**Product**
An AC servo motor for the feed axes of machine tools. It drives a ball screw, belt or pinion and reports its shaft angle to the drive.

**Who needs it**
Machine-tool builders, and workshops that replace failed motors. A stopped axis stops the machine, so a replacement must bolt on and run.

**Performance**
- 30 N m at stall, 83 N m peak, 4,000 rpm, both directions
- Smooth at creep feed
- Shaft end carries 1,960 N across, at mid-length, and 590 N along its axis
- Angle within a turn known at power-up, to 20 bits; no turn count
- No holding brake

**Must fit**
- 174 mm square flange, 114.3 mm pilot 3.2 mm high, four M12 bolts on a 200 mm circle
- Plain 35 mm shaft, 79 mm long
- Existing 200 V class three-phase drives, 160 A at the crest
- Power cable with a four-pin, size 22-22 military-type plug; signal cable with a ten-pin plug, 5 V and a serial pair

**Limits**
- At most 375 mm behind the mounting face
- Inside the flange's square, except the power connector, which may reach 140 mm from the axis
- At most 45 kg, and liftable by hoist

**Environment**
- Coolant, oil mist and chips; 0 to 40 °C; no fan
- IP65 with plugs fitted, except at the shaft, which must still keep splashed oil out
- All exposed metal earthed through the power plug

**Service**
- The angle sensor can be changed without retiming the drive

**Volume and cost**
- 12,000 a year
- Mid-priced: cost matters strongly, but not above reliability

**Making**
The maker is an established electrical-machine firm. It has machining, presswork, winding, casting, moulding, welding, heat treatment, painting and electronics assembly, in house or at regular suppliers, and buys standard components.

**Design reasoning**

## What the brief asks of the machine

The side load acts 39.5 mm in front of the mounting face. With bearings centred 18 and 281 mm behind it, the front one carries 1,960 × 320.5 / 263 = 2,390 N and the rear one 430 N. Peak torque must pass from the magnets to the shaft, and its reaction from the stator to the flange. With no fan, heat leaves through the body and flange.

## Design decisions

**1. The stator iron is the outer wall.** A 6 mm aluminium housing inside the 174 mm square would cut the iron behind the slots from 13 to about 7 mm. It would also add a casting and a joint that heat must cross. Instead, an octagonal stack, 173 mm across flats and 222 mm long, sits between two cast brackets. The octagon's corners hold the tie bolts. Varnish, liquid gasket and paint must then seal the joints.

**2. Ferrite magnets stand like spokes.** Neodymium would make a shorter motor, but the length limit allows ferrite, which costs less. Heat counts against that choice, as the check on peak torque shows. On the rotor's surface, a pole has a 41 mm arc for its magnet. Spokes give it two faces of 24.5 mm, 49 mm in all, and the laminated poles hold the magnets against centrifugal force. Eight poles and three 72 mm sections take 24 magnets. At 0.28 T, a pole collects 2 × 24.5 × 214.5 mm² × 0.28 T ≈ 2.95 mWb. The 0.28 T is an estimate that already allows for leakage, to be tested.

**3. Winding for 200 V.** Each phase has four parallel paths of three coils, 11 turns a coil, so 33 turns in series. This gives about 0.77 N m/A cold, hence 30 N m at 39 A. At 4,000 rpm the line voltage is 0.77 / √3 × 419 rad/s = 186 V. More turns would save current but exceed the drive's voltage. Each turn has four 0.85 mm wires, which carry 39 / (4 × 2.27 mm²) = 4.3 A/mm².

**4. 36 slots and crowned poles for smoothness.** With eight poles, 36 slots give 72 small cogging steps a turn; 24 slots would give 24 larger ones. The air gap is 0.6 mm at the middle of a pole and about 1.6 mm at its edge.

**5. The core is bonded to the shaft.** Epoxy on the 44 mm seat carries 83 N m at 83,000 / (22 × π × 44 × 216) = 0.13 MPa; hot epoxy holds over 1 MPa. A tab on each sheet only sets its angle. The shaft's seats step down toward the rear, so each stainless end plate is pressed over its own short seat only.

**6. The front bearing locates the shaft; the rear one floats.** A 6208 is held by a bracket shoulder and a keeper plate outside, and by a shaft shoulder and a snap ring inside. The 6206 slides in a seat with 0.02 mm play against a wave spring. It can therefore follow heat growth and a stack length held within 0.25 mm. The C45 shaft sees 1,960 × 48.5 mm = 95 N m at the 37.5 mm snap-ring groove: 18 MPa nominal.

**7. Each bracket centres itself in the stack.** Six sheets at each end have a plain 161 mm bore. Six turned lugs enter it with 0.04 mm play on diameter, which can shift a bracket by up to 0.03 mm against the 0.6 mm air gap. Bearing seat and lugs are cut in one chucking.

**8. Four long M6 bolts clamp everything.** At 10 kN each and a friction of 0.1, the joints hold 4 × 10,000 × 0.1 × 0.086 = 344 N m, against 83. Two spring pins at each end set the brackets' angle and carry the earth across the joints.

**9. The encoder is a closed module with its own bearings.** A disc on the motor shaft would save a spindle and two bearings. But the optical head accepts a gap of 1.25 to 2.25 mm, and the stack's length tolerance alone would take half the room on either side of the middle. The head could also be calibrated only on a finished 40 kg motor. The module has two 688 bearings, a 48 mm glass disc with 614 lines and a head that divides each line by 14 bits, well above 20 bits a turn. A sprung cross-slide coupling drives it without backlash. Its zero is stored at the coupling slot, which is tied to the rotor's keyway. A half turn is two whole electrical periods, so the module works either way round.

**10. Seal and connectors.** The lip seal sits in a 90 mm carrier ring. With the carrier out, a 72 mm opening lets the snap ring go on after the rotor. The power receptacle stands on a hollow block of the rear bracket, through which the leads rise. The signal receptacle sits in the rear cap. As the cap is plastic, a lead earths the receptacle's shell to the rear bracket.

## Making

- **Brackets:** A356, gravity die cast, turned, drilled and painted. The front one's 18 mm ears and both solid lifting lugs would tend to hold pores in a pressure die casting.
- **Stator and rotor sheets:** 0.5 mm M400-50A from progressive dies. The stator stack is welded along two side grooves.
- **Slot liners and wedges:** PET laminate, die-cut and folded, or sawn from a formed arch.
- **Shaft:** C45, turned, slotted, hardened under the seal lip and ground.
- **End and ring plates:** stainless 304, because magnetic steel would short the magnets' ends. The rods are of the same steel.
- **Encoder:** die-cast A380 housing, turned 303 spindle, moulded PPS-GF40 slider.
- **Rear cap:** moulded PBT-GF30, 3 mm walls, O-ring in its face.
- **Bought:** bearings, magnets, wire, seal, springs, receptacles, read head, glass disc, small screws.

## Assembly and service

1. Weld the stack; line the slots; draw in phases W, V and U; wedge and varnish; press in the spring pins.
2. Build the rotor core on its rods, slide it onto wet epoxy, press it home, bake, balance and magnetise. Press on the rear bearing.
3. Fit the front bearing and keeper in the front bracket, press in the rotor and add the snap ring.
4. Pass the stator over the rotor. Feed the leads through the rear bracket, close it and tighten the tie bolts.
5. Press in the seal carrier. Solder the leads and screw down the power receptacle.
6. Add the coupling slider and the calibrated encoder, plug it in, screw down the signal receptacle's earth lead and close the cap.

Four cap screws, two plugs, the earth lead's screw and four encoder screws free the encoder. The five signal wires have a loop and the earth lead runs round the encoder, so the cap lifts before they are undone.

## Check against the brief

The model that follows still lacks the neodymium rotor called for below, under peak torque. It can't wait until after release.

| Target | Verdict |
|---|---|
| 30 N m at stall | To be tested. With the ferrite at 100 °C it needs about 46 A, the power pins' full rating. At some 0.05 Ω a phase, that makes 3 × 46² × 0.05 = 317 W, to leave through 0.18 m² of body and the flange. The neodymium rotor would take 41 A and make 252 W. At some 12 W/m²K the body alone would then run 117 K above the air, so the flange's share must be worked out before release |
| 83 N m peak | Missed when hot. 160 A crest is 113 A rms: 87 N m cold before saturation, but about 73 N m with magnets at 100 °C, as ferrite loses 0.2% a kelvin. A stack 14% longer would make up for it, but needs 212 V at 4,000 rpm. Instead, a rotor with neodymium magnets on its surface, which lose about 0.11% a kelvin, must give 83 / (113 × 0.91) = 0.81 N m/A cold. The drive's 200 V then leave some 2% for saturation, to be tested. Still to be worked out are the magnets' size, their hold on the rotor at 4,000 rpm, and a grade that 160 A can't demagnetise when hot |
| 4,000 rpm | To be tested. No load takes 186 V, or 0.81 / √3 × 419 = 196 V with the neodymium rotor, out of 200 V. The flux is an estimate, and little voltage is left for torque there, which must be worked out. Both directions are alike |
| Smooth creep feed | To be tested |
| Shaft loads | Shaft met: 18 MPa × 4 for the groove's notch = 72 MPa, against some 200 MPa in fatigue. With 590 N and the spring's 165 N along the axis, the 6208 sees about 2.7 kN: (30 / 2.7)³ million turns, or 5,700 h at 4,000 rpm. The brief names no life, so the buyer must say if that is enough |
| 20-bit angle at power-up | Resolution met; accuracy to be tested |
| Flange, pilot, shaft, plugs | Met: 174 mm; 114.3 × 3.2 mm; four 13.5 mm holes on 200 mm; 35 × 79 mm; size 22-22 and ten pins |
| Existing 200 V drives | To be tested, both the voltage at 4,000 rpm and the encoder's serial link with them |
| No brake, no turn count | Met |
| Length 375 mm | Met, 339 mm |
| Inside the flange's square | Met, 173.6 mm at the rear bracket's parting line |
| Connector reach 140 mm | Met, 126 mm |
| Mass 45 kg | Met, about 40 kg; steel in the ferrite's place would add some 2 kg |
| Hoist | Met, two M8 eye-bolt holes at opposite corners, 140 kg each in straight pull (DIN 580) |
| IP65 and oil at the shaft | To be tested; the bare stack's joints are the risk |
| 0 to 40 °C, no fan | To be tested. The encoder may reach 100 to 110 °C, and its electronics are rated to 125 °C. NBR seals, good to about 100 °C, must become FKM if they run hotter |
| Earthing | Met at the signal receptacle. The plastic cap would leave its shell with no path to the power plug, so a 1 mm² lead joins it to the rear bracket, which adds one screw to undo at an encoder change. Brackets, stack, shaft and the power receptacle's shell to be tested; the paths through spring pins, bearings and screws need a bond test |
| Encoder change without retiming | Met by the stored zero; play in screw holes and tabs shifts it about 2° electrical, under 0.1% of torque |
| Cost | Not costed; neodymium will add to it. The price at 12,000 a year is needed before release |

design.py (build123d, millimetres) builds the pieces and their assembly, and ends with product, the parts list, where each made piece names the folder of its shop programs. Its other words: bodies: what moves as one, the first standing still; joins: how the copies of a body hold; joints: a tree, each at 0 in the pose drawn; flexible: thin and springy; cables: drawn only; order: each copy with the way it comes from, and how far; show: about six seconds of the product at work; stands: false if it is held, hung or bolted down; mounted: what a wall, door or bench holds; in_place: wound, tied or threaded where it sits; carries: the load of its use; yearly: how many are made in a year; spec: the ratings, loads, sizes and flows of such a product; drives: what moves each axis; tools: tool points with their payload; tolerances: datums, sizes and fits that matter, by piece. Part 1 of 2:

FILE: design.py
"""AC servo motor: 30 N m, eight poles, 174 mm flange, plain 35 mm shaft, optical serial encoder.

Pieces that surround the shaft are built about z, with y up. The z of a size is its distance behind the mounting face.
"""

import functools
import math

from build123d import *


# Mounting face: 174 square servo flange, 114.3 pilot, four M12 bolts on a 200 circle, 35 mm plain shaft
flange, flange_round, flange_t = 174, 230, 9
bolt_circle, bolt_hole = 200, 13.5
ear_d, ear_t = 29, 18
pilot_d, pilot_h = 114.29, 3.2
shaft_d, shaft_out = 35.005, 79
pip_at, pip_d, pip_h = (52, 82.5), 4, 4.5

# Body
body, corner_r = 173, 6
# The stack is six blocks of sheets. It is pressed and built to length within 0.25, by a sheet more or less, and then welded; the count is nominal
sheet, blocks, block_sheets = 0.5, 6, 74
stack_sheets, register_sheets = blocks * block_sheets, 6
stack_front = 42
stack_rear = stack_front + stack_sheets * sheet
# The outermost sheets at each end have no teeth: their bore is the register for the lugs of a bracket
register_d, register_play, centring_h, centring_w = 161, 0.04, 2.5, 9
iron_front, iron_rear = stack_front + register_sheets * sheet, stack_rear - register_sheets * sheet
seam_r, seam_depth = 2, 1  # a groove in each side flat takes a weld seam, which ties all sheets together and to earth
parting, rear_face, cap_rim = 288, 307, 315
tie_r, tie_angle, tie_bore, tie_hole = 86, 22.5, 10.5, 6.6
tie_seat, tie_length, tie_d, tie_shank, tie_thread = 26, 250, 6, 5.35, 22  # M6, rolled on a shank of its pitch diameter
dowel_angle, dowel_d, dowel_depth, stack_pin_length = 67.5, 6, 12, 20  # two spring pins at each end clock a bracket and carry the earth across the joint
lug_x, lug_r, front_lug_z = 51, 9.5, 20.5
label_size, label_z, label_t = 50, 230, 0.2

# Castings
stock, housing_stock, side_draft, back_draft, core_draft, blend = 1, 0.6, 0.7, 1.5, 2, 1.5
room, corner_boss_r, bolt_core, tie_core = 163, 8, 11, 8.5
front_floor, rear_floor, rib_t = 6, 302.5, 3.5
roof_relief = (36, 8, 3)  # width, height and corner radius

# Tapped holes: drill, its depth, thread, its depth, and the chamfer if there is one
lifting_hole = (6.8, 16.5, 8, 14.5, 0.8)  # for an M8 eye bolt
tie_threads, keeper_holes, m4_holes = (5, 19, 6, 15), (3.3, 14, 4, 11.5), (3.3, 10.8, 4, 8.6)
earth_hole, power_holes, board_holes = (4.2, 11, 5, 9.2), (2.5, 9.5, 3, 7.5), (2.5, 8.5, 3, 6)

# Power receptacle: MS3102 shell 22, insert 22-22P, coupling thread 1 3/8-18 UNEF
block_z, block_size, block_top = 286.5, 41, 104.7
barrel_d, barrel_h, block_bore, gasket_bore = 31.75, 11, 34, 33  # the shell's barrel behind the flange, and its way through block and gasket
power_pitch, power_flange_t, power_shell_d, power_shell_h = 31.75, 3, 34.9, 17.3
pin_pitch, pin_d, pin_top, insert_back, pin_cup = 9.4, 3.6, 18.5, -8, -12
pin_corners = {"A": (-1, 1), "B": (-1, -1), "C": (1, -1), "D": (1, 1)}  # clockwise from the key, looking at the pins
gasket_size, gasket_t, gasket_fitted = 41.4, 1, 0.8

# Stator iron and winding
stator_bore, slots, tooth_w = 106.2, 36, 4.6
slot_mouth, slot_lip, slot_top, slot_bottom = 2.6, 54.1, 55, 73.5
slot_flare = 180 / slots
slot_centre = (slot_bottom + tooth_w / 2) / (1 + math.sin(math.radians(slot_flare)))
slot_r = slot_bottom - slot_centre
liner_t, liner_gap, liner_top, liner_out = 0.25, 0.03, slot_top + 0.05, 3
liner_length = iron_rear - iron_front + 2 * liner_out
wedge_t, wedge_inset, wedge_centre, wedge_end = 0.35, liner_gap + liner_t + 0.02, 56.05, 58.2  # its legs lap the liner by 3
mouth_layer, bottom_layer = (55, 64.6), (65, 72.7)
coil_tiers = ((58.5, 63.6), (63.9, 69), (69.3, 74.4))  # the coil ends of U, V and W
coil_straight, coil_bend, coil_bridge = 4, 6.5, 7.5
coil_end = iron_rear + coil_straight + coil_bend + 2 * coil_bridge
phase_shift, path_slots = 3, 9
far_coil, near_coils = (-2, 3), ((-1, 2), (3, 7))  # the slots of the three coils of one parallel path
link_r, link_w, link_t = [sum(tier) / 2 for tier in coil_tiers], 4, 2.6
link_top = coil_end + 0.4 + link_t

# Rotor
rotor_d, poles, crown_drop = 105, 8, 1
sections, section_sheets, ring_t, plate_t, plate_d = 3, 144, 3, 6, 102
section_pitch = section_sheets * sheet + ring_t
magnet_t, magnet_in, magnet_out, magnet_length, magnet_play = 15, 25.6, 50.1, 71.5, 0.1
rod_r, rod_d = 41, 6
rotor_front, rotor_rear = stack_front - plate_t, stack_rear + plate_t
rotor_bore, bond_play, key_w, key_depth = 44, 0.06, 6, 2.2  # the sheets are bonded to their seat
front_plate_bore, rear_plate_bore, plate_press = 45, 43, 0.06  # each end plate has a short seat of its own
# Balanced to G2.5 in two planes by drilling the end plates; the holes are drawn where they cancel the keyway
balance_at, balance_d, balance_depth = (0, -45), 7, 3.3

# Bearings (bore, outside, width) and seals
front_bearing, front_bearing_z = (40, 80, 18), 9  # 6208
rear_bearing, rear_bearing_z = (30, 62, 16), 273  # 6206
small_bearing, small_bearing_z, small_spring_h = (8, 16, 5), 304, 4  # two 688, which a spring between their outer rings preloads back to back
keeper_z = front_bearing_z + front_bearing[2]
keeper_t, keeper_d, keeper_bore, keeper_r = 2.5, 104, 70, 46
keeper_seat = keeper_z - 0.15  # the outer ring stands proud of the hub, so that the keeper nips it
spring_z, spring_h = rear_bearing_z + rear_bearing[2], 3
shoulder_r, spring_seat, spring_seat_r, rear_play = 36, spring_z + spring_h, 26, 0.02
snap_groove, snap_t = 37.5, 1.75  # DIN 471 for a 40 shaft
carrier_d, carrier_floor, facing_t = 90, 5, 1.2
seal_d, seal_w, seal_track = 52, 7, 39.95
garter_r, garter_z, garter_d = 22, 1.9, 1.6
facing_track, facing_ribs, facing_phase = (34, 38), 10, 10
oring_bore, oring_cord, oring_groove = 137, 2, (2.7, 1.5)  # 50 Shore A, so that the cap hardly bows between its screws
oring_seat = 139.4  # the groove's inner wall stretches the ring by 1.8 %, so that it stays in the cap

# Encoder and its coupling
shaft_end, slider_d, tongue_h, slot_w, slot_depth, slider_gap = 295, 22, 4.5, 4, 4.7, 0.6
slot_lead, slot_lead_angle = 0.5, 30
pad_press, pad_band, slot_band = 0.1, 0.05, 0.03  # a tongue's pads are wider than its slot, by more than both widths stray
spindle_z = shaft_end + 2 * slider_gap
spigot_d, spigot_h, housing_d, housing_floor, encoder_r = 60, 4, 68, 3, 40
hub_z, lip_r, register_depth = small_bearing_z + 2 * small_bearing[2] + small_spring_h, 7, 5
disc_z, disc_d, disc_bore, disc_t, disc_play = hub_z + 4, 48, 12, 1, 0.2
spindle_end = disc_z + disc_t + 0.5
# The read head is a chip with its own lamp and detectors, made for mirror lines of 0.2048 pitch at a gap of 1.25 to 2.25
head_size, head_h, head_gap, line_pitch, lines = 5, 0.9, 1.75, 0.2048, 614
track_r = lines * line_pitch / (2 * math.pi)
head_at = (0, -track_r)
board_z, board_d, board_t, board_screw_r = disc_z + disc_t + head_gap + head_h, 70, 1.6, 30
signal_at, sensor_at, socket_pitch, socket_l, socket_h = (22, -4), (-22, -4), 2, 9.4, 6.4
plug_back = socket_l / 2 + 3
lead_hole_at, lead_hole_d = (-43, 0), 8
earth_r, earth_z, lug_t, lock_t, star_angle = 46, 293, 1, 0.6, 305
# The cap is plastic, so a lead earths the signal receptacle's shell to the bracket's rear face, beside the encoder
shell_earth_at, shell_lug_t, shell_lock_t = (16, -39), 0.8, 0.5
shell_lead_z = rear_face + shell_lock_t + 1.7

# Cap
cap_size, cap_wall, cap_draft, cap_seat = 172.4, 3, 2, 3.5
dome_d, cap_top, nose_w, nose_y = 102, 339, 34, 58
signal_z, signal_flange, signal_pitch, signal_bore = 326.5, 20, 15, 11.5
peg_d, peg_h = 5, 3

CENTRED = (Align.CENTER, Align.CENTER, Align.MIN)


def polar(r, angle):
    return r * math.cos(math.radians(angle)), r * math.sin(math.radians(angle))


def around(r, count, first=0):
    return [polar(r, first + 360 * k / count) for k in range(count)]


def square(pitch):
    return [(i * pitch / 2, j * pitch / 2) for i, j in ((1, 1), (-1, 1), (-1, -1), (1, -1))]


def lean(height, angle):
    return height * math.tan(math.radians(angle))


def level(z):
    return Plane.XY.offset(z)


def top_view(y):
    """A plane at height y that looks down: its x and y are the piece's x and z."""
    return Plane.XZ.offset(-y)


tie_spots, dowel_spots = around(tie_r, 4, tie_angle), around(tie_r, 2, dowel_angle)
bolt_spots, keeper_spots = around(bolt_circle / 2, 4, 45), around(keeper_r, 4, 45)
encoder_spots, board_spots = around(encoder_r, 4, 45), around(board_screw_r, 3, 90)
rod_spots = around(rod_r, poles, 180 / poles)
power_spots = [(x, block_z + z) for x, z in square(power_pitch)]
body_at_parting = body + 2 * lean(parting - stack_rear, side_draft)


def outline(corners, plane=Plane.XZ):
    """A sketch through corners (u, v) or (u, v, radius). On Plane.XZ it is a half section, in r and z."""
    with BuildSketch(plane) as sketch:
        points = [c[:2] for c in corners]
        turn = sum(a[0] * b[1] - b[0] * a[1] for a, b in zip(points, points[1:] + points[:1]))
        Polygon(*(points if turn > 0 else points[::-1]), align=None)
        for u, v, radius in (c for c in corners if len(c) == 3):
            fillet(sketch.vertices().sort_by_distance((u, v, 0))[0], radius)
    return sketch.sketch


def drafted(sketch, height, angle, edge=0):
    """The sketch drawn up (or down) along z with draft; edge rounds the rim of its small end."""
    with BuildPart() as part:
        extrude(sketch, amount=abs(height), dir=(0, 0, math.copysign(1, height)), taper=angle)
        if edge:
            fillet(part.edges().group_by(Axis.Z)[-1 if height > 0 else 0], edge)
    return part.part


def octagon(across, z, radius=corner_r):
    with BuildSketch(level(z)) as sketch:
        RegularPolygon(across / 2, 8, major_radius=False, rotation=22.5)
        fillet(sketch.vertices(), radius)
    return sketch.sketch


def coil_room(z, roof=0):
    """The mouth of a bracket: an octagon less the bosses of tie bolts and dowels. roof thickens the top wall."""
    with BuildSketch(level(z)) as sketch:
        RegularPolygon(room / 2, 8, major_radius=False, rotation=22.5)
        if roof:
            with Locations((0, room / 2)):
                Rectangle(room, 2 * roof, mode=Mode.SUBTRACT)
        with Locations(*tie_spots, *dowel_spots):
            Circle(corner_boss_r, mode=Mode.SUBTRACT)
        fillet(sketch.vertices(), 4)
    return sketch.sketch


def post(at, d, z, height):
    """A round boss with draft, d across at z."""
    with BuildSketch(level(z)) as sketch:
        with Locations(at):
            Circle(d / 2)
    return drafted(sketch.sketch, height, core_draft)


def core_pin(start, way, d, depth, draft=1.5):
    """The tapered room that a core pin leaves, from start along way."""
    return Solid.make_cone(d / 2, d / 2 - lean(depth, draft), depth, Plane(start, z_dir=way))


def lifting_core(x, z):
    """The lead of a lifting hole, as a slide cores it."""
    return core_pin((x, flange / 2 + 1, z), DOWN, lifting_hole[0] - 0.6, lifting_hole[1], core_draft)


def centring_lugs(mouth, sense):
    """The cast lugs on a bracket's corner bosses, whose backs are turned to enter the stack's register"""
    with BuildSketch(level(mouth - sense)) as plan:
        with Locations((register_d / 2 + stock - 3, 0)):
            RectangleRounded(6, centring_w, 1)
    lug = drafted(plan.sketch, sense * (centring_h - stock + 1), 3)
    return [Rot(0, 0, math.degrees(math.atan2(y, x))) * lug for x, y in tie_spots + dowel_spots]


def centring_corners(face, sense):
    """The turned step of the lugs in r and z, from their lead-in to the face for the stack."""
    r, top = (register_d - register_play) / 2, face + sense * centring_h
    return [(r - 1, top + sense * 0.5), (r, top - sense * 0.5), (r, face)]


def hole(start, way, d, depth, tap=0, tap_depth=0, mouth=0):
    """A drilled hole with its 140 degree point; tap is the thread's size, mouth the size of its chamfer."""
    wide = (tap or d) / 2
    corners = [(0, -1), (wide + mouth, -1), (wide + mouth, 0), (wide, mouth)] if mouth else [(0, -1), (wide, -1)]
    corners += [(wide, tap_depth), (d / 2, tap_depth)] if tap else []
    with BuildPart() as part:
        revolve(outline(corners + [(d / 2, depth), (0, depth + lean(d / 2, 20))]), Axis.Z)
    return Plane(start, z_dir=way) * part.part


BACK, FORTH, DOWN = (0, 0, 1), (0, 0, -1), (0, -1, 0)


# ---------------------------------------------------------------- brackets

@functools.cache
def front_casting():
    """The front bracket as it leaves the die, with stock on the faces that fit."""
    face, mouth = -stock, stack_front + stock
    seat_r, carrier_r = front_bearing[1] / 2, carrier_d / 2
    with BuildSketch(level(face)) as plate:
        Rectangle(flange, flange)
        Circle(flange_round / 2, mode=Mode.INTERSECT)
        fillet(plate.vertices(), 3)
    with BuildSketch(level(face)) as envelope:
        Rectangle(flange, flange)
    with BuildPart() as lug:
        foot = -lug_x - lug_r - lean(front_lug_z - flange_t, core_draft)
        extrude(outline([(-30, 2), (foot, 2), (-lug_x - lug_r, front_lug_z + lug_r, lug_r), (-30, front_lug_z + lug_r)], top_view(flange / 2)), amount=32)
        add(drafted(envelope.sketch, stack_front, side_draft), mode=Mode.INTERSECT)
    with BuildPart() as hollow:
        add(drafted(coil_room(mouth + centring_h), front_floor - mouth - centring_h, core_draft, edge=2))
        # bearing hub, with the bosses of the keeper's screws and eight ribs
        revolve(outline([(0, 0), (55, 0), (55, front_floor), (51.5, front_floor, 2), (50.5, 11, 3), (45.5, 16, 3), (45, keeper_z + stock), (0, keeper_z + stock)]), Axis.Z, mode=Mode.SUBTRACT)
        for at in keeper_spots:
            add(post(at, 11.5, front_floor - 1, keeper_z + stock - front_floor + 1), mode=Mode.SUBTRACT)
        with BuildSketch(level(front_floor - 1)) as rib:
            with Locations((64, 0)):
                Rectangle(42, rib_t + 0.7)
        with PolarLocations(0, 8):
            add(drafted(rib.sketch, 10, core_draft, edge=1), mode=Mode.SUBTRACT)
    with BuildPart() as part:
        add(drafted(plate.sketch, flange_t - face, side_draft, edge=0.8))
        add(drafted(octagon(flange, face), mouth - face, side_draft))
        add(lug.part)
        with BuildSketch(level(flange_t - 1)) as ear:
            with Locations((bolt_circle / 2 - 8, 0)):
                SlotCenterToCenter(16, ear_d - 0.6)
        with PolarLocations(0, 4, 45):
            add(drafted(ear.sketch, ear_t - flange_t + 1, core_draft, edge=1))
        fillet(part.edges(Select.NEW).filter_by(lambda e: e.is_interior), blend)
        with BuildSketch(level(flange_t - 1)) as pip:
            with Locations(pip_at):
                Circle(pip_d / 2)
        add(drafted(pip.sketch, pip_h + 1, core_draft, edge=0.8))
        add(post((0, 0), pilot_d + 2 * stock + 0.2, face, -pilot_h))
        add(centring_lugs(mouth, 1))
        add(hollow.part, mode=Mode.SUBTRACT)
        revolve(outline([(0, -5), (carrier_r - 0.8, -5), (carrier_r - 1.2, carrier_floor - stock, 1.5), (shoulder_r - 0.8, carrier_floor - stock), (shoulder_r - 1.1, front_bearing_z + stock),
                         (seat_r - 1.4, front_bearing_z + stock, 1.5), (seat_r - 0.7, keeper_z + 2), (0, keeper_z + 2)]), Axis.Z, mode=Mode.SUBTRACT)
        add([core_pin((*at, face), BACK, bolt_core, ear_t - face, 2.5) for at in bolt_spots], mode=Mode.SUBTRACT)
        add([core_pin((*at, face), BACK, tie_core, tie_seat, core_draft) for at in tie_spots], mode=Mode.SUBTRACT)
        add(lifting_core(-lug_x, front_lug_z), mode=Mode.SUBTRACT)
    return part.part


def make_front_bracket():
    seat_r, carrier_r = front_bearing[1] / 2, carrier_d / 2
    with BuildPart() as part:
        add(front_casting())
        # turned: mounting face, pilot and the carrier's bore; then, held on the pilot, the bearing's seat, the faces for keeper and stack, and the lugs
        revolve(outline([(0, -6), (120, -6), (120, 0), (pilot_d / 2, 0), (pilot_d / 2, 0.5 - pilot_h), (pilot_d / 2 - 0.5, -pilot_h), (carrier_r + 0.8, -pilot_h),
                         (carrier_r, 0.8 - pilot_h), (carrier_r, carrier_floor), (shoulder_r, carrier_floor), (shoulder_r, front_bearing_z), (seat_r, front_bearing_z),
                         (seat_r, keeper_seat - 0.8), (seat_r + 0.8, keeper_seat), (56, keeper_seat), (56, stack_front + centring_h + 0.5), *centring_corners(stack_front, 1),
                         (120, stack_front), (120, stack_front + 5), (0, stack_front + 5)]),
                Axis.Z, mode=Mode.SUBTRACT)
        holes = [hole((*at, 0), BACK, bolt_hole, ear_t, mouth=0.6) for at in bolt_spots]
        holes += [hole((*at, 0), BACK, tie_hole, stack_front) for at in tie_spots]
        holes += [Solid.make_cylinder(tie_bore / 2, tie_seat, Plane((*at, 0))) for at in tie_spots]
        holes += [hole((*at, stack_front), FORTH, dowel_d, dowel_depth, mouth=0.4) for at in dowel_spots]
        holes += [hole((*at, keeper_seat), FORTH, *keeper_holes) for at in keeper_spots]
        holes += [hole((-lug_x, flange / 2, front_lug_z), DOWN, *lifting_hole)]
        add(holes, mode=Mode.SUBTRACT)
    return part.part


def lead_window():
    """The way of the power leads through the receptacle's block, as a slide cores it."""
    return core_pin((0, block_top + stock, block_z), DOWN, block_bore, 29, core_draft)


@functools.cache
def rear_casting():
    """The rear bracket as it leaves the die, which parts through the middle of the lifting lug."""
    mouth, back, seat_r = stack_rear - stock, rear_face + stock, rear_bearing[1] / 2
    hub_face = rear_bearing_z - 1
    with BuildSketch(level(parting)) as plan:
        Rectangle(body_at_parting, body_at_parting)
    with BuildPart() as envelope:
        add(drafted(plan.sketch, mouth - parting, side_draft))
        add(drafted(plan.sketch, back - parting, back_draft))
    with BuildPart() as lug:
        with BuildSketch(top_view(flange / 2)):
            with Locations((lug_x - 15, parting)):
                SlotCenterToCenter(30, 2 * lug_r)
        extrude(amount=32)
        add(envelope.part, mode=Mode.INTERSECT)
    with BuildPart() as block:
        half, near, far = block_size / 2, block_z - block_size / 2, block_z + block_size / 2 - 0.5
        extrude(outline([(-half, near, 4), (half, near, 4), (half + 0.4, parting), (half, far, 4), (-half, far, 4), (-half - 0.4, parting)], top_view(block_top + stock)), amount=22)
    with BuildPart() as hollow:
        add(drafted(coil_room(mouth - centring_h, roof=1.5), rear_floor - mouth + centring_h, back_draft, edge=2))
        # a relief at the mouth keeps the thicker roof clear of the cut that turns the lugs
        with BuildSketch(level(mouth - centring_h)) as relief:
            with Locations((0, room / 2)):
                RectangleRounded(*roof_relief, align=(Align.CENTER, Align.MAX))
        add(drafted(relief.sketch, centring_h + 2 * stock, back_draft, edge=0.8))
        # bearing hub, ribs, and the bosses of the encoder's screws and of the earth screw
        revolve(outline([(0, hub_face), (36, hub_face, 1), (37, rear_floor, 1.5), (39, rear_floor), (39, back), (0, back)]), Axis.Z, mode=Mode.SUBTRACT)
        with BuildSketch(level(rear_floor + 1)) as rib:
            with Locations((60, 0)):
                Rectangle(52, rib_t + 0.5)
        for angle in (45, 135, 225, 270, 315):
            add(Rot(0, 0, angle) * drafted(rib.sketch, -7, core_draft, edge=1), mode=Mode.SUBTRACT)
        with BuildSketch(level(rear_floor + 1)) as bosses:
            with PolarLocations(encoder_r - 3, 4, 45):
                SlotCenterToCenter(6, 10)
            with Locations((earth_r - 6, 0)):
                SlotCenterToCenter(12, 11.5)
        for boss in bosses.sketch.faces():
            add(drafted(boss, earth_z - rear_floor - 1, core_draft, edge=0.8), mode=Mode.SUBTRACT)
    with BuildPart() as part:
        add(drafted(octagon(body_at_parting, parting), mouth - parting, side_draft))
        add(drafted(octagon(body_at_parting, parting), back + 3 - parting, back_draft))
        add(lug.part)
        add(block.part)
        fillet(part.edges(Select.NEW), blend)
        split(bisect_by=level(back), keep=Keep.BOTTOM)
        add(centring_lugs(mouth, -1))
        add(hollow.part, mode=Mode.SUBTRACT)
        revolve(outline([(0, hub_face - 1), (seat_r - 0.7, hub_face - 1), (seat_r - 1.4, spring_seat - stock, 1.5), (spring_seat_r - 1.4, spring_seat - stock),
                         (spring_seat_r - 1.1, spring_seat + 4), (spigot_d / 2 - 1.5, spring_seat + 4, 1.5), (spigot_d / 2 - 1, back + 1), (0, back + 1)]), Axis.Z, mode=Mode.SUBTRACT)
        add([lead_window(), lifting_core(lug_x, parting)], mode=Mode.SUBTRACT)
    return part.part


def make_rear_bracket():
    seat_r, hub_face = (rear_bearing[1] + rear_play) / 2, rear_bearing_z - 1
    with BuildPart() as part:
        add(rear_casting())
        # turned from the front, in one chucking: the stack's face, the lugs and the seat in which the bearing floats
        clear = stack_rear - centring_h - 0.5
        revolve(outline([(0, clear - 1), (120, clear - 1), (120, stack_rear), *centring_corners(stack_rear, -1)[::-1], (seat_r + 0.8, clear), (seat_r + 0.8, hub_face),
                         (seat_r, hub_face + 0.8), (seat_r, spring_seat), (spring_seat_r, spring_seat), (spring_seat_r, spring_seat + 5), (0, spring_seat + 5)]), Axis.Z, mode=Mode.SUBTRACT)
        # turned from the rear: the cap's face and the encoder's register
        revolve(outline([(0, rear_face + 2), (120, rear_face + 2), (120, rear_face), (spigot_d / 2 + 0.5, rear_face), (spigot_d / 2, rear_face - 0.5),
                         (spigot_d / 2, rear_face - register_depth), (0, rear_face - register_depth)]), Axis.Z, mode=Mode.SUBTRACT)
        with BuildSketch(top_view(block_top)):
            with Locations((0, block_z)):
                Rectangle(2 * block_size, 2 * block_size)
        extrude(amount=-2, mode=Mode.SUBTRACT)
        holes = [hole((*at, stack_rear), BACK, *tie_threads) for at in tie_spots]
        holes += [hole((*at, stack_rear), BACK, dowel_d, dowel_depth, mouth=0.4) for at in dowel_spots]
        holes += [hole((earth_r, 0, earth_z), BACK, *earth_hole)]
        holes += [hole((*at, rear_face), FORTH, *m4_holes) for at in tie_spots + encoder_spots + [shell_earth_at]]
        holes += [hole((*at, rear_face), FORTH, peg_d, peg_h + 2) for at in dowel_spots]
        holes += [hole((*lead_hole_at, rear_face), FORTH, lead_hole_d, rear_face - rear_floor)]
        holes += [hole((x, block_top, z), DOWN, *power_holes) for x, z in power_spots]
        holes += [hole((lug_x, flange / 2, parting), DOWN, *lifting_hole)]
        add(holes, mode=Mode.SUBTRACT)
    return part.part


# ---------------------------------------------------------------- stator

def slot_half(u, inset=0):
    """Half the width of a slot at u from the axis; the teeth have parallel flanks."""
    return lean(u, slot_flare) - (tooth_w / 2 + inset) / math.cos(math.radians(slot_flare))


def slot_section(mouth, inset=0):
    """A slot, from the corners of one side of its mouth to its round bottom."""
    du, dv = polar(slot_r - inset, 90 + slot_flare)
    side = [*mouth, (slot_centre + du, dv)]
    with BuildSketch() as sketch:
        with BuildLine():
            Polyline(*side[::-1], *[(u, -v) for u, v in side])
            ThreePointArc((slot_centre + du, -dv), (slot_bottom - inset, 0), side[-1])
        make_face()
    return sketch.sketch


slot_corners = [(stator_bore / 2 - 1, slot_mouth / 2), (slot_lip, slot_mouth / 2), (slot_top, slot_half(slot_top))]
stator_holes = [(at, 6.4) for at in tie_spots] + [(at, dowel_d) for at in around(tie_r, 4, dowel_angle)]
seam_spots = around(body / 2 + seam_r - seam_depth, 2)


def stack_plan(bore):
    with BuildSketch() as sketch:
        add(octagon(body, 0))
        Circle(bore / 2, mode=Mode.SUBTRACT)
        with Locations(*seam_spots):
            Circle(seam_r, mode=Mode.SUBTRACT)
        for at, d in stator_holes:
            with Locations(at):
                Circle(d / 2, mode=Mode.SUBTRACT)
    return sketch.sketch


def make_stator_lamination():
    slot = slot_section(slot_corners)
    with BuildPart() as part:
        with BuildSketch():
            add(stack_plan(stator_bore))
            with PolarLocations(0, slots):
                add(slot, mode=Mode.SUBTRACT)
        extrude(amount=sheet)
    return part.part


def make_register_lamination():
    with BuildPart() as part:
        extrude(stack_plan(register_d), amount=sheet, dir=BACK)
    return part.part


def make_slot_liner():
    outside, inside = (slot_section([(liner_top, slot_half(liner_top, inset))], inset) for inset in (liner_gap, liner_gap + liner_t))
    with BuildPart() as part:
        with BuildSketch():
            add(outside)
            add(inside, mode=Mode.SUBTRACT)
        extrude(amount=liner_length)
    return part.part


def arch_r(inset):
    return slot_half(wedge_centre, inset) * math.cos(math.radians(slot_flare))


def arch_section(inset):
    """An arch that bears under the lips of a slot, with legs along its flanks."""
    du, dv = polar(arch_r(inset), 90 + slot_flare)
    side = [(wedge_centre + du, dv), (wedge_end, slot_half(wedge_end, inset))]
    with BuildSketch() as sketch:
        with BuildLine():
            Polyline(*[(u, -v) for u, v in side], *side[::-1])
            ThreePointArc(side[0], (wedge_centre - arch_r(inset), 0), (wedge_centre + du, -dv))
        make_face()
    return sketch.sketch


def make_slot_wedge():
    outside, inside = arch_section(wedge_inset), arch_section(wedge_inset + wedge_t)
    with BuildPart() as part:
        with BuildSketch():
            add(outside)
            add(inside, mode=Mode.SUBTRACT)
        extrude(amount=liner_length)
    return part.part


def bundle(layer, inner, outer, z, cut=1.1):
    """The section of a coil's wires between two radii; inner and outer give its half width near each."""
    u0, u1 = layer
    back = max(cut, min(u1 - slot_centre, 3))
    side = [(u0, inner(u0) - cut), (u0 + cut, inner(u0 + cut)), (u1 - back, outer(u1 - back)), (u1, outer(u1) - max(cut, 0.7 * back))]
    return Face(Wire.make_polygon([(u, -v, z) for u, v in side] + [(u, v, z) for u, v in side[::-1]]))


def coil_side(layer, tier):
    """The wires of one phase in one slot. At both ends they bend clear of the wedge and into the phase's tier."""
    in_liner, in_wedge = (lambda u, inset=inset: slot_half(u, inset) for inset in (wedge_inset, wedge_inset + wedge_t + 0.08))
    spread = lambda u: lean(u, slot_flare) - 1.8
    inner = in_wedge if layer[0] < wedge_end else in_liner
    end = (tier[0] + 0.2, tier[1] - 0.3)
    half_way = (max((layer[0] + end[0]) / 2, coil_tiers[0][0]), (layer[1] + end[1]) / 2)
    way_out = [(layer, inner, inner if layer == mouth_layer else in_liner, 0), (half_way, inner, spread, coil_bend / 2), (end, spread, spread, coil_bend), (end, spread, spread, coil_bend + 2)]
    with BuildPart() as part:
        loft([bundle(*wires, iron_front - coil_straight - dz) for *wires, dz in way_out[::-1]] + [bundle(*wires, iron_rear + coil_straight + dz) for *wires, dz in way_out], ruled=True)
    return part.part


def coil_head(tier, span, z, height):
    """The end of a coil, which runs round in its tier from one slot to another."""
    first, last = (360 / slots * (slot + side * 0.44) for slot, side in zip(span, (-1, 1)))
    with BuildPart() as part:
        with BuildSketch(Plane.XZ):
            with Locations((sum(tier) / 2, z)):
                RectangleRounded(tier[1] - tier[0], height, 1.5)
        revolve(axis=Axis.Z, revolution_arc=last - first)
    return Rot(0, 0, first) * part.part


def make_winding(phase):
    """A phase in four parallel paths of three coils, each 11 turns of 4 wires of 0.85, and the ring of links that joins the paths.

    The machine draws in W, then V, then U. Where two phases share a slot the earlier one lies in its bottom, and its coil ends lie further out.
    """
    tier, near = coil_tiers[phase], coil_straight + coil_bend + coil_bridge / 2
    layers = {slot: (mouth_layer[0], bottom_layer[1]) for slot in near_coils[1]}
    layers |= {slot: bottom_layer if phase > (phase + side) % 3 else mouth_layer for slot, side in zip(near_coils[0], (-1, 1))}
    with BuildPart() as path:
        for iron, sense in ((iron_front, -1), (iron_rear, 1)):
            add([coil_head(tier, span, iron + sense * near, coil_bridge) for span in near_coils])
        add([Rot(0, 0, slot * 360 / slots) * coil_side(layer, tier) for slot, layer in layers.items()])
    far_tier = (tier[0] + 0.05, tier[1] - 0.05)
    far_heads = [coil_head(far_tier, far_coil, iron + sense * (near + coil_bridge - 0.25), coil_bridge + 0.5) for iron, sense in ((iron_front, -1), (iron_rear, 1))]
    with BuildPart() as part:
        with BuildSketch(level(link_top - link_t)):
            Circle(link_r[phase] + link_w / 2)
            Circle(link_r[phase] - link_w / 2, mode=Mode.SUBTRACT)
        extrude(amount=link_t)
        with PolarLocations(0, slots // path_slots, phase * phase_shift * 360 / slots):
            add(far_heads)
            add(path.part)
            with Locations((link_r[phase], 0, coil_end)):
                Box(link_w - 1, link_w, 2)
    return part.part


def make_thermistor():
    with BuildPart() as part:
        Box(2, 4, 3, align=(Align.MAX, Align.CENTER, Align.MIN))
        chamfer(part.faces().sort_by(Axis.X)[0].edges(), 0.5)
    return part.part


def make_star_splice():
    with BuildPart() as part:
        with BuildSketch(Plane.XZ):
            with Locations((0, 2.5)):
                RectangleRounded(link_r[2] - link_r[0] + 5, 5, 1.5)
        extrude(amount=-10)
    return part.part


def make_label():
    with BuildPart() as part:
        with BuildSketch():
            RectangleRounded(label_size, label_size, 1.5)
        extrude(amount=label_t)
    return part.part


# ---------------------------------------------------------------- rotor

def shaft_corners():
    """The shaft's outline in r and z, from the tip to the encoder's end, with a relief at each ground shoulder.

    The rotor's three seats step down toward the rear, so that the core slides on freely until both plates reach theirs.
    """
    tip, track, front, rear = shaft_d / 2, seal_track / 2, front_bearing[0] / 2 + 0.005, rear_bearing[0] / 2 + 0.005
    first, seat, last = (front_plate_bore + plate_press) / 2, (rotor_bore - bond_play) / 2, (rear_plate_bore + plate_press) / 2
    groove = front_bearing_z - snap_t - 0.1
    return [(tip - 1, -shaft_out), (tip, 1 - shaft_out), (tip, -pilot_h, 0.8), (track - 0.8, -pilot_h), (track, 1.4 - pilot_h),
            (track, groove), (snap_groove / 2, groove), (snap_groove / 2, front_bearing_z), (front, front_bearing_z),
            (front, keeper_z - 2), (front - 0.3, keeper_z - 2), (front - 0.3, keeper_z), (24.5, keeper_z), (25, keeper_z + 0.5),
            (25, rotor_front - 0.5), (24.5, rotor_front), (first - 0.3, rotor_front), (first - 0.3, rotor_front + relief_w), (first, rotor_front + relief_w),
            (first, stack_front - 0.6), (seat, stack_front), (seat, stack_rear - 1.5), (last, stack_rear - 0.7),
            (last, rotor_rear), (last - 0.6, rotor_rear + 1), (18.5, rotor_rear + 1), (18.5, rear_bearing_z), (rear - 0.3, rear_bearing_z),
            (rear - 0.3, rear_bearing_z + 2), (rear, rear_bearing_z + 2), (rear, spring_z), (rear - 0.6, spring_z + 1),
            (12, spring_z + 1), (12, shaft_end - 0.5), (11.5, shaft_end)]


relief_w, centre_d, rear_centre_d = 1.5, 6, 10  # 60 degree centres; the rear one also centres the coupling's slider
centre_depth, rear_centre_depth = lean(centre_d / 2, 60), lean(rear_centre_d / 2, 60)


def make_shaft():
    with BuildPart() as part:
        revolve(outline([(0, centre_depth - shaft_out), (centre_d / 2, -shaft_out), *shaft_corners(), (rear_centre_d / 2, shaft_end), (0, shaft_end - rear_centre_depth)]), Axis.Z)
        # keyway for the tabs of the rotor's sheets
        with BuildSketch(top_view(rotor_bore / 2 - key_depth)):
            with Locations((0, (stack_front + rotor_rear + key_w) / 2)):
                SlotCenterToCenter(rotor_rear + key_w - stack_front, key_w, rotation=90)
        extrude(amount=-5, mode=Mode.SUBTRACT)
        with Locations((0, 0, shaft_end - slot_depth)):
            Box(30, slot_w, 2 * slot_depth, align=CENTRED, mode=Mode.SUBTRACT)
    return part.part


def pocket_corners():
    """A magnet's pocket: lips hold the magnet at the rim, and a flux barrier at the root leaves the pole a web of 1.4."""
    half, root = magnet_t / 2 + magnet_play, magnet_in - magnet_play
    barrier = lambda u: u * math.tan(math.pi / poles) - 0.75
    side = [(root, 5), (root - 1.2, 5.8, 0.4), (root - 2.4, barrier(root - 2.4), 0.4), (root + 1, barrier(root + 1), 0.5), (root + 4, half),
            (magnet_out + magnet_play, half), (magnet_out + magnet_play, 4), (rotor_d / 2 + 1, 4)]
    return [(c[0], -c[1], *c[2:]) for c in side] + side[::-1]


def crown_points(pole):
    """Start, middle and end of a pole's crowned face; it ends over the magnets, where the pockets cut it off."""
    middle, half = (pole + 0.5) * 360 / poles, 180 / poles
    edge = rotor_d / 2 - crown_drop * 1.5
    return polar(edge, middle - half), polar(rotor_d / 2, middle), polar(edge, middle + half)


tab_w, tab_depth, ring_bore, rod_hole = key_w - 0.1, key_depth - 0.3, rotor_bore + 0.3, rod_d + 0.15


def make_rotor_lamination():
    # The eight pole pieces of a layer hang on a hub ring, so that they are stamped and stacked as one sheet
    pocket = outline(pocket_corners(), Plane.XY)
    with BuildPart() as part:
        with BuildSketch():
            with BuildLine():
                for pole in range(poles):
                    ThreePointArc(*crown_points(pole))
            make_face()
            Circle(rotor_bore / 2, mode=Mode.SUBTRACT)
            with Locations((0, rotor_bore / 2 - tab_depth)):
                Rectangle(tab_w, 2.5, align=(Align.CENTER, Align.MIN))
            with PolarLocations(0, poles):
                add(pocket, mode=Mode.SUBTRACT)
            with Locations(*rod_spots):
                Circle(rod_hole / 2, mode=Mode.SUBTRACT)
        extrude(amount=sheet)
    return part.part


def make_magnet():
    with BuildPart() as part:
        Box(magnet_out - magnet_in, magnet_t, magnet_length, align=(Align.MIN, Align.CENTER, Align.MIN))
        chamfer(part.edges(), 0.4)
    return part.part


def washer(d, bore, thick, spots=(), spot_d=0):
    with BuildPart() as part:
        with BuildSketch():
            Circle(d / 2)
            Circle(bore / 2, mode=Mode.SUBTRACT)
            if spots:
                with Locations(*spots):
                    Circle(spot_d / 2, mode=Mode.SUBTRACT)
        extrude(amount=thick)
    return part.part


def make_ring_plate():
    return washer(plate_d, ring_bore, ring_t, rod_spots, rod_hole)


def rotor_plate(bore, outer_face, inward):
    with BuildPart() as part:
        add(washer(plate_d, bore, plate_t))
        chamfer(part.edges().filter_by(GeomType.CIRCLE).sort_by(SortBy.RADIUS)[:2], 0.5)
        add([hole((*at, plate_t - outer_face), Vector(inward) * -1, rod_d, plate_t, mouth=0.4) for at in rod_spots], mode=Mode.SUBTRACT)
        add(hole((*balance_at, outer_face), inward, balance_d, balance_depth), mode=Mode.SUBTRACT)
    return part.part


def make_front_end_plate():
    return rotor_plate(front_plate_bore, 0, BACK)


def make_end_plate():
    return rotor_plate(rear_plate_bore, plate_t, FORTH)


def pin(d, length, end):
    with BuildPart() as part:
        Cylinder(d / 2, length, align=CENTRED)
        chamfer(part.edges().filter_by(GeomType.CIRCLE), end)
    return part.part


rod_press = 0.03  # H7/s6


def make_stack_pin():
    """A slotted spring pin, 6.4 across when free; it is drawn 0.02 into the wall of its holes."""
    with BuildPart() as part:
        add(pin(dowel_d + 0.04, stack_pin_length, 0.6))
        Cylinder(dowel_d / 2 - 1.2, stack_pin_length, align=CENTRED, mode=Mode.SUBTRACT)
        Box(dowel_d, 0.8, stack_pin_length, align=(Align.MIN, Align.CENTER, Align.MIN), mode=Mode.SUBTRACT)
    return part.part


def make_rotor_rod():
    return pin(rod_d + rod_press, rotor_rear - rotor_front, 0.5)


# ---------------------------------------------------------------- bearings and seals

def make_inner_ring(bore, d, width, grooved=True):
    edge, out = min(width / 16, 1), bore / 2 + 0.16 * (d - bore)
    with BuildPart() as part:
        revolve(outline([(bore / 2, edge), (bore / 2 + edge, 0), (out, 0), (out, width), (bore / 2 + edge, width), (bore / 2, width - edge)]), Axis.Z)
        if grooved:
            with Locations((0, 0, width / 2)):
                Torus((bore + d) / 4, 0.15 * (d - bore) + 0.03, mode=Mode.SUBTRACT)
    return part.part


def make_outer_ring(bore, d, width, grooved=True):
    """With the ring of its balls, and its seals, which lie a little below its faces."""
    edge, inner, land, sink = min(width / 16, 1), bore / 2 + 0.16 * (d - bore) + 0.15, d / 2 - 0.14 * (d - bore), width / 20
    with BuildPart() as part:
        revolve(outline([(inner, sink), (land, sink), (land, 0), (d / 2 - edge, 0), (d / 2, edge), (d / 2, width - edge), (d / 2 - edge, width),
                         (land, width), (land, width - sink), (inner, width - sink)]), Axis.Z)
        if grooved:
            with Locations((0, 0, width / 2)):
                Torus((bore + d) / 4, 0.15 * (d - bore))
    return part.part


def make_keeper_plate():
    return washer(keeper_d, keeper_bore, keeper_t, keeper_spots, 4.5)


def make_snap_ring():
    with BuildPart() as part:
        with BuildSketch():
            with Locations((0, -1)):
                Circle(snap_groove / 2 + 3.4)
            with Locations((-3.6, snap_groove / 2 + 2.9), (3.6, snap_groove / 2 + 2.9)):
                Circle(3)
                Circle(1.25, mode=Mode.SUBTRACT)
            Circle(snap_groove / 2, mode=Mode.SUBTRACT)
            Rectangle(1.6, 30, align=(Align.CENTER, Align.MIN), mode=Mode.SUBTRACT)
        extrude(amount=snap_t)
    return part.part


def wave_ring(inner, outer, strip, height, waves, turns=1):
    """A wave spring whose turns lie crest to crest; it is drawn 0.15 into each seat."""
    steps, lap = 12, strip / 4
    pitch = (height + 0.3 - lap) / turns
    heights = [(pitch + lap - strip) * (1 - math.cos(2 * math.pi * k / steps)) / 2 - 0.15 for k in range(steps + 1)]
    with BuildPart() as wave:
        loft([Rot(0, 0, 360 / waves * k / steps) * outline([(inner, z), (outer, z), (outer, z + strip), (inner, z + strip)]) for k, z in enumerate(heights)], ruled=True)
    with BuildPart() as part:
        for turn in range(turns):
            with Locations((0, 0, turn * pitch)):
                with PolarLocations(0, waves, turn * 180 / waves):
                    add(wave.part)
    return part.part


def make_wave_spring():
    """Four waves of 0.6 strip, 4.4 high when free. It is open at one place and springs out against its bore, so that it stays there as the bracket goes on."""
    bore_r = (rear_bearing[1] + rear_play) / 2
    with BuildPart() as part:
        add(wave_ring(bore_r - 4.5, bore_r + 0.02, 0.6, spring_h, 4))
        with Locations(Rot(0, 0, 22.5)):
            Box(2 * bore_r, 2, 4 * spring_h, align=(Align.MIN, Align.CENTER, Align.CENTER), mode=Mode.SUBTRACT)
    return part.part


def make_encoder_spring():
    """Three turns of 0.2 strip, 6 high when free."""
    return wave_ring(6.6, small_bearing[1] / 2 - 0.2, 0.2, small_spring_h, 3, 3)


carrier_face = facing_t - pilot_h
sleeve_t, sleeve_press = 1, 0.2  # the rubber round the carrier's rim, and how far it is squeezed


def carrier_corners():
    out, seat = carrier_d / 2 - sleeve_t, seal_d / 2
    return [(seat + 0.5, carrier_face), (out, carrier_face), (out, carrier_floor - 1), (out - 0.5, carrier_floor), (seat - 2, carrier_floor),
            (seat - 2, seal_w + 0.2 - pilot_h), (seat, seal_w + 0.2 - pilot_h), (seat, carrier_face + 0.5)]


def make_seal_carrier():
    with BuildPart() as part:
        revolve(outline(carrier_corners()), Axis.Z)
    return part.part


def make_carrier_facing():
    """The nitrile face and rim of the seal carrier. The rim stays tight when the bracket grows with heat; ten pairs of ribs cross a track in the face."""
    inner, ring, out, end = seal_d / 2 + 0.5, carrier_d / 2 - sleeve_t, carrier_d / 2 + sleeve_press, carrier_floor - 1
    with BuildPart() as part:
        revolve(outline([(inner, carrier_face), (ring, carrier_face), (ring, end), (out - 0.5, end), (out, end - 1), (out, carrier_face), (out - 1, -pilot_h), (inner + 0.2, -pilot_h)]), Axis.Z)
        with BuildSketch(level(-pilot_h)):
            Circle(facing_track[1])
            Circle(facing_track[0], mode=Mode.SUBTRACT)
            with PolarLocations(sum(facing_track) / 2, facing_ribs, facing_phase):
                with Locations((0, -1.2), (0, 1.2)):
                    Rectangle(6, 1, mode=Mode.SUBTRACT)
        extrude(amount=0.3, mode=Mode.SUBTRACT)
    return part.part


def make_seal_spring():
    with BuildPart() as part:
        with Locations((0, 0, garter_z)):
            Torus(garter_r, garter_d / 2)
    return part.part


def make_shaft_seal():
    """Its open side and sprung lip face the machine's oil; the lip is drawn 0.25 into the shaft, and the rubber rim has DIN 3760's allowance."""
    out, lip = seal_d / 2 + 0.13, seal_track / 2 - 0.25
    with BuildPart() as part:
        revolve(outline([(out, 0.4), (out, seal_w - 0.6), (out - 0.4, seal_w), (lip + 0.9, seal_w), (lip + 0.9, 4), (lip, 2.2), (lip + 0.7, 0.8), (lip + 1.7, 0.8),
                         (lip + 2, 3.6), (lip + 2.2, seal_w - 1.6, 0.5), (out - 1.3, seal_w - 1.6, 0.5), (out - 1.1, 0), (out - 0.4, 0)]), Axis.Z)
        add(make_seal_spring(), mode=Mode.SUBTRACT)
    return part.part


def make_o_ring():
    """As it sits, stretched over the inner wall of its groove."""
    with BuildPart() as part:
        Torus((oring_seat + oring_cord) / 2, oring_cord / 2)
    return part.part


def make_grommet():
    grip = rear_face - rear_floor
    with BuildPart() as part:
        revolve(outline([(2.5, -1.5), (5.2, -1.5, 0.7), (5.2, 0), (lead_hole_d / 2, 0), (lead_hole_d / 2, grip), (5.2, grip), (5.2, grip + 1.5, 0.7), (2.5, grip + 1.5)]), Axis.Z)
    return part.part


# ---------------------------------------------------------------- receptacles

def flange_plate(size, radius, thick, pitch, screw_d, bore=0):
    with BuildPart() as part:
        with BuildSketch():
            RectangleRounded(size, size, radius)
            with Locations(*square(pitch)):
                Circle(screw_d / 2, mode=Mode.SUBTRACT)
            if bore:
                Circle(bore / 2, mode=Mode.SUBTRACT)
        extrude(amount=thick)
    return part.part


def make_power_gasket():
    return flange_plate(gasket_size, 4, gasket_t, power_pitch, 3.2, gasket_bore)


def make_power_receptacle():
    mouth, crest, pitch, turns, barrel_r = power_flange_t + power_shell_h, power_shell_d / 2, 25.4 / 18, 8, barrel_d / 2
    thread = [c for k in range(turns) for c in ((crest - 0.7, mouth - 1.2 - k * pitch), (crest, mouth - 1.8 - k * pitch), (crest, mouth - 2 - k * pitch))]
    with BuildPart() as part:
        add(flange_plate(block_size, 4, power_flange_t, power_pitch, 3.2))
        revolve(outline([(0, insert_back), (barrel_r - 1.5, insert_back), (barrel_r - 1.5, -barrel_h), (barrel_r - 0.5, -barrel_h), (barrel_r, 0.5 - barrel_h), (barrel_r, 1),
                         (crest + 0.6, 1), (crest + 0.6, power_flange_t), (crest, power_flange_t + 0.6), (crest, mouth - 1.8 - turns * pitch),
                         (crest - 0.7, mouth - 1.2 - turns * pitch), *thread[::-1], (crest - 0.9, mouth), (15.4, mouth), (15.1, mouth - 0.3), (15.1, 5), (0, 5)]), Axis.Z)
        with Locations((0, -14.6, 5)):
            Box(2.2, 2, mouth - 6, align=CENTRED)  # key
        with Locations(*[(x, y, insert_back) for x, y in square(pin_pitch)]):
            Cylinder(pin_d / 2, 5 - insert_back, align=CENTRED, mode=Mode.SUBTRACT)
    return part.part


def make_power_pin():
    with BuildPart() as part:
        revolve(outline([(0, pin_top), (pin_d / 2, pin_top, 1.6), (pin_d / 2, insert_back), (2.8, insert_back), (2.8, pin_cup), (2.1, pin_cup),
                         (2.1, insert_back - 0.6), (0, insert_back - 0.6)]), Axis.Z)
    return part.part


def make_signal_gasket():
    return flange_plate(signal_flange, 2, gasket_t, signal_pitch, 2.4, signal_bore)


def make_signal_receptacle():
    with BuildPart() as part:
        add(flange_plate(signal_flange, 2, 2, signal_pitch, 2.4))
        revolve(outline([(0, -7), (5.5, -7), (5.5, 1), (7, 1), (7, 8), (7.6, 8), (7.6, 9.5), (7, 11), (5.8, 11), (5.8, 4), (0, 4)]), Axis.Z)
        with Locations((0, -5.6, 4)):
            Box(1.2, 1.4, 6.5, align=CENTRED)  # key
        with Locations(*[(2.2 * (k - (n - 1) / 2), y, 4) for n, y in ((3, -2.2), (4, 0), (3, 2.2)) for k in range(n)]):
            Cylinder(0.4, 5, align=CENTRED)
    return part.part


def make_lock_washer():
    return washer(10, 5.3, lock_t)


def make_shell_lug():
    with BuildPart() as part:
        with BuildSketch():
            Circle(4)
            Rectangle(7, 4, align=(Align.MIN, Align.CENTER))
            Circle(2.15, mode=Mode.SUBTRACT)
        extrude(amount=shell_lug_t)
        with BuildSketch(Plane.YZ.offset(5.5)):
            with Locations((0, 1.7)):
                Circle(1.7)
                Circle(1.05, mode=Mode.SUBTRACT)
        extrude(amount=5)
    return part.part


def make_earth_lug():
    with BuildPart() as part:
        with BuildSketch():
            Circle(5)
            Rectangle(9, 6, align=(Align.MIN, Align.CENTER))
            Circle(2.65, mode=Mode.SUBTRACT)
        extrude(amount=lug_t)
        with BuildSketch(Plane.YZ.offset(7)):
            with Locations((0, 2.8)):
                Circle(2.8)
                Circle(2.05, mode=Mode.SUBTRACT)
        extrude(amount=7)
    return part.part


# ---------------------------------------------------------------- encoder

def make_coupling_slider():
    """A cross of two forked tongues. The pad at the tip of each prong is sprung against the slot's flank, which leaves no backlash.

    A cone lies loosely in the shaft's rear centre and keeps the slider in the middle while the encoder goes on.
    """
    tip, width, slit, root, pad, pad_l, lead, cone_r = slider_d / 2, slot_w - 0.3, 1, 4.8, (slot_w + pad_press) / 2, 1.6, 1.1, rear_centre_d / 2 - 0.15
    with BuildSketch() as plan:
        Rectangle(slider_d, width)
        with Locations((root + tip / 2, 0), (-root - tip / 2, 0)):
            SlotOverall(tip, slit, mode=Mode.SUBTRACT)
    with BuildPart() as tongue:
        add(drafted(plan.sketch, tongue_h, 0.6))
        for side in (-1, 1):
            section = [(side * v, z) for v, z in ((slit, 0), (pad, 0), (pad, tongue_h - lead), (pad - lean(lead, 20), tongue_h), (slit, tongue_h))]
            for x in (tip - 0.1 - pad_l / 2, 0.1 + pad_l / 2 - tip):
                extrude(outline(section, Plane.YZ.offset(x)), amount=pad_l / 2, both=True)
    with BuildPart() as part:
        with Locations(Rot(180, 0, 0), Rot(0, 0, 90)):
            add(tongue.part)
        revolve(outline([(0, 0), (cone_r, 0), (cone_r - lean(tongue_h, 30), -tongue_h), (0, -tongue_h)]), Axis.Z)
        add(core_pin((0, 0, -tongue_h), BACK, 2.4, tongue_h), mode=Mode.SUBTRACT)
    return part.part


# The journal is ground to k5, and the bearings have the wide radial play MC5 that this fit needs.
# Hub and outer rings are bonded, as a press fit in aluminium would let go when the motor is hot.
spindle_d, hub_bore, hub_play, housing_seat, spindle_relief = small_bearing[0] + 0.006, 8, 0.03, small_bearing[1] + 0.02, 1

def spindle_corners():
    rim, head, journal, nose, neck = slider_d / 2 + 0.5, small_bearing_z - 1.1, spindle_d / 2, (hub_bore - hub_play) / 2, small_bearing_z + spindle_relief
    return [(rim - 0.5, spindle_z), (rim, spindle_z + 0.5), (rim, head), (5, head), (5, small_bearing_z), (3.8, small_bearing_z), (3.8, neck), (journal, neck),
            (journal, hub_z), (nose, hub_z), (nose, spindle_end - 0.5), (nose - 0.5, spindle_end)]


def make_encoder_spindle():
    with BuildPart() as part:
        revolve(outline([(0, spindle_z), *spindle_corners(), (0, spindle_end)]), Axis.Z)
        flank = [(slot_w / 2 + slot_lead, spindle_z), (slot_w / 2, spindle_z + lean(slot_lead, 90 - slot_lead_angle)), (slot_w / 2, spindle_z + slot_depth)]
        extrude(outline(flank + [(-x, z) for x, z in flank[::-1]]), amount=slider_d, both=True, mode=Mode.SUBTRACT)
    return part.part


def hub_corners():
    bore, spigot, end = hub_bore / 2, (disc_bore - disc_play) / 2, spindle_end
    return [(bore, hub_z + 0.3), (bore + 0.3, hub_z), (5.1, hub_z), (5.1, disc_z - 1.8), (11, disc_z - 1.8), (11, disc_z), (spigot, disc_z),
            (spigot, end - 0.3), (spigot - 0.3, end), (bore, end)]


def make_disc_hub():
    with BuildPart() as part:
        revolve(outline(hub_corners()), Axis.Z)
    return part.part


def make_code_disc():
    return washer(disc_d, disc_bore, disc_t)


def make_read_head():
    """Its lamp and detectors lie side by side under a glass window, so that the mirror point is under the middle of the chip."""
    with BuildPart() as part:
        Box(head_size, head_size, head_h, align=CENTRED)
        Box(head_size - 1.5, head_size - 1.5, 0.1, align=CENTRED, mode=Mode.SUBTRACT)
    return part.part


@functools.cache
def housing_casting():
    face, floor, seat_r = rear_face - housing_stock, rear_face + housing_floor, small_bearing[1] / 2
    with BuildSketch(level(face)) as foot:
        Circle(housing_d / 2 + 1)
        with PolarLocations(encoder_r - 5, 4, 45):
            SlotCenterToCenter(10, 11)
        fillet([v for v in foot.vertices() if abs(Vector(v).length - housing_d / 2 - 1) < 0.01 and min(abs(v.X), abs(v.Y)) > 1], 2)
    with BuildSketch(level(board_z)) as well:
        Circle(housing_d / 2 - 2.5)
        with Locations(*board_spots):
            Circle(3.5, mode=Mode.SUBTRACT)
        fillet([v for v in well.vertices() if v.Y != 0 and min((Vector(v) - Vector(at)).length for at in board_spots) < 4 and Vector(v).length > 31], 1.5)
    with BuildPart() as part:
        add(drafted(foot.sketch, floor - face, core_draft))
        revolve(outline([(0, floor), (housing_d / 2 + 0.5, floor), (housing_d / 2, board_z), (0, board_z)]), Axis.Z)
        add(drafted(well.sketch, floor - board_z, 3, edge=1), mode=Mode.SUBTRACT)
        revolve(outline([(0, floor - 1), (13, floor - 1), (13, floor), (11.5, floor, 1), (11.2, hub_z + 1.5, 0.8), (0, hub_z + 1.5)]), Axis.Z)
        nose, rim = small_bearing_z - 0.3, rear_face - spigot_h
        revolve(outline([(0, face), (0, nose), (11.3, nose), (11.5, face)]), Axis.Z)
        revolve(outline([(spigot_d / 2 - 3, face), (spigot_d / 2 - 2.8, rim), (spigot_d / 2 + 0.45, rim), (spigot_d / 2 + 0.6, face)]), Axis.Z)
        revolve(outline([(0, nose - 1), (seat_r - 0.15, nose - 1), (seat_r - 0.85, hub_z - 0.4, 0.4), (lip_r - 0.5, hub_z - 0.4), (lip_r - 0.3, hub_z + 2), (0, hub_z + 2)]), Axis.Z, mode=Mode.SUBTRACT)
    return part.part


housing_fit = 0.03


def make_encoder_housing():
    seat_r, spigot_r, rim = housing_seat / 2, (spigot_d - housing_fit) / 2, rear_face - spigot_h
    with BuildPart() as part:
        add(housing_casting())
        revolve(outline([(spigot_r - 1.5, rim - 1), (50, rim - 1), (50, rear_face), (spigot_r, rear_face), (spigot_r, rim + 0.5)]), Axis.Z, mode=Mode.SUBTRACT)
        revolve(outline([(0, rim), (seat_r + 1.1, rim), (seat_r, small_bearing_z + 0.1), (seat_r, hub_z), (lip_r, hub_z), (lip_r, hub_z + 2), (0, hub_z + 2)]), Axis.Z, mode=Mode.SUBTRACT)
        add([hole((*at, rear_face + housing_floor), FORTH, 4.5, housing_floor + 1) for at in encoder_spots], mode=Mode.SUBTRACT)
        add([hole((*at, board_z), FORTH, *board_holes) for at in board_spots], mode=Mode.SUBTRACT)
    return part.part


def make_encoder_board():
    with BuildPart() as part:
        with BuildSketch():
            Circle(board_d / 2)
            with Locations(*board_spots):
                Circle(1.6, mode=Mode.SUBTRACT)
        extrude(amount=board_t)
    return part.part


def make_socket(ways):
    """Molex DuraClik side-entry header; its mouth looks toward +y, and a rib in it keys the plug."""
    with BuildPart() as part:
        Box(socket_pitch * ways + 4, socket_l, socket_h, align=CENTRED)
        with Locations((0, socket_l / 2 - 3, 1)):
            Box(socket_pitch * ways + 1.8, 6, socket_h - 2, align=CENTRED, mode=Mode.SUBTRACT)
            Box(0.8, 6, 0.5, align=CENTRED)
    return part.part


def make_plug(ways):
    with BuildPart() as part:
        with Locations((0, plug_back - 4.5, 1)):
            Box(socket_pitch * ways + 1.8, 9, socket_h - 2, align=CENTRED)
            Box(0.9, 9, 0.55, align=CENTRED, mode=Mode.SUBTRACT)
    return part.part


# ---------------------------------------------------------------- cap

def dome_plan(z, inset):
    with BuildSketch(level(z)) as sketch:
        with Locations(Rot(0, 0, 90)):
            Circle(dome_d / 2 - inset)
        Rectangle(nose_w - 2 * inset, nose_y - inset, align=(Align.CENTER, Align.MIN))
        fillet([v for v in sketch.vertices() if v.Y > nose_y - inset - 1], 5 - inset)
        fillet([v for v in sketch.vertices() if 10 < v.Y < dome_d / 2 - inset - 1], 1.5 + inset / 2)
    return sketch.sketch


def cap_pad():
    """The flat seat of the signal receptacle"""
    with BuildPart() as part:
        extrude(outline([(-12.5, cap_rim - 1), (12.5, cap_rim - 1), (12, cap_top - 0.5, 2), (-12, cap_top - 0.5, 2)], top_view(nose_y + 0.5)), amount=3)
    return part.part


def cap_slide_pins():
    start = lambda x, z: (x, nose_y + 0.5, signal_z + z)
    return [core_pin(start(0, 0), DOWN, signal_bore + 0.2, 7.5), *[core_pin(start(x, z), DOWN, 1.9, 5.8) for x, z in square(signal_pitch)]]


def make_rear_cap():
    under, land_r = cap_rim - cap_wall, (oring_seat + oring_groove[0]) / 2
    half, groove = oring_groove[0] / 2, rear_face + oring_groove[1]
    with BuildSketch(level(rear_face)) as mouth:
        RegularPolygon(cap_size / 2 - cap_wall, 8, major_radius=False, rotation=22.5)
        with Locations(*tie_spots):
            Circle(6.5, mode=Mode.SUBTRACT)
        with Locations(*dowel_spots):
            Circle(4.5, mode=Mode.SUBTRACT)
        fillet(mouth.vertices(), 1.5)
    with BuildPart() as part:
        add(drafted(octagon(cap_size, rear_face), cap_rim - rear_face, cap_draft, edge=1))
        add(drafted(dome_plan(cap_rim, 0), cap_top - cap_rim, 1.5, edge=3))
        add(cap_pad())
        add(drafted(mouth.sketch, under - rear_face, cap_draft, edge=0.8), mode=Mode.SUBTRACT)
        add(drafted(dome_plan(under, cap_wall), cap_top - cap_wall - under, 1.5, edge=1), mode=Mode.SUBTRACT)
        # two ribs behind the receptacle's seat keep its screw holes blind
        with BuildSketch(level(cap_top - cap_wall + 0.5)) as ribs:
            with Locations(*[(side * signal_pitch / 2, nose_y - 3.9) for side in (-1, 1)]):
                RectangleRounded(4.8, 5.4, 1)
        for rib in ribs.sketch.faces():
            add(drafted(rib, signal_z - signal_flange / 2 - cap_top + cap_wall - 0.5, 0.5))
        # the O-ring's groove, cored out from behind, and two pegs that locate the cap
        revolve(outline([(land_r - 3, rear_face), (land_r - half, rear_face), (land_r - half + 0.05, groove), (land_r + half - 0.05, groove), (land_r + half, rear_face),
                         (land_r + 3, rear_face), (land_r + 3.2, under + 0.5), (land_r - 3.2, under + 0.5)]), Axis.Z)
        revolve(outline([(land_r - 1.1, cap_rim), (land_r - 0.9, groove + cap_wall), (land_r + 0.9, groove + cap_wall), (land_r + 1.1, cap_rim)]), Axis.Z, mode=Mode.SUBTRACT)
        for at in dowel_spots:
            add(Solid.make_cone(peg_d / 2 - 0.1, peg_d / 2 - 0.3, peg_h, Plane((*at, rear_face), z_dir=FORTH)))
        wells = [core_pin((*at, cap_rim), FORTH, 8, cap_rim - rear_face - cap_seat) for at in tie_spots]
        wells += [core_pin((*at, rear_face + cap_seat), FORTH, 4.6, cap_seat) for at in tie_spots]
        wells += [core_pin((*at, cap_rim), FORTH, 5, cap_rim - rear_face - 2) for at in dowel_spots]
        add(wells + cap_slide_pins(), mode=Mode.SUBTRACT)
    return part.part


# ---------------------------------------------------------------- screws

cap_heads, socket_depth = {4: (7, 3), 5: (8.5, 4), 6: (10, 5)}, 0.55  # ISO 4762: head and key, and the socket's depth in diameters


def cap_head(d):
    head = cap_heads[d][0]
    return [(head / 2, 0), (head / 2, 0.9 * d), (0.45 * head, d), (0, d)]


def socket_screw(d, length, shank):
    with BuildPart() as part:
        revolve(outline([(0, -length), (0.4 * d, -length), (d / 2, 0.1 * d - length), *shank, *cap_head(d)]), Axis.Z)
        with BuildSketch(level(d)):
            RegularPolygon(cap_heads[d][1] / 2, 6, major_radius=False)
        extrude(amount=-socket_depth * d, mode=Mode.SUBTRACT)
    return part.part


def make_cap_screw(d, length):
    return socket_screw(d, length, [(d / 2, 0)])


def make_tie_bolt():
    run_out = tie_thread - tie_length
    return socket_screw(tie_d, tie_length, [(tie_d / 2, run_out), (tie_shank / 2, run_out), (tie_shank / 2, 0)])
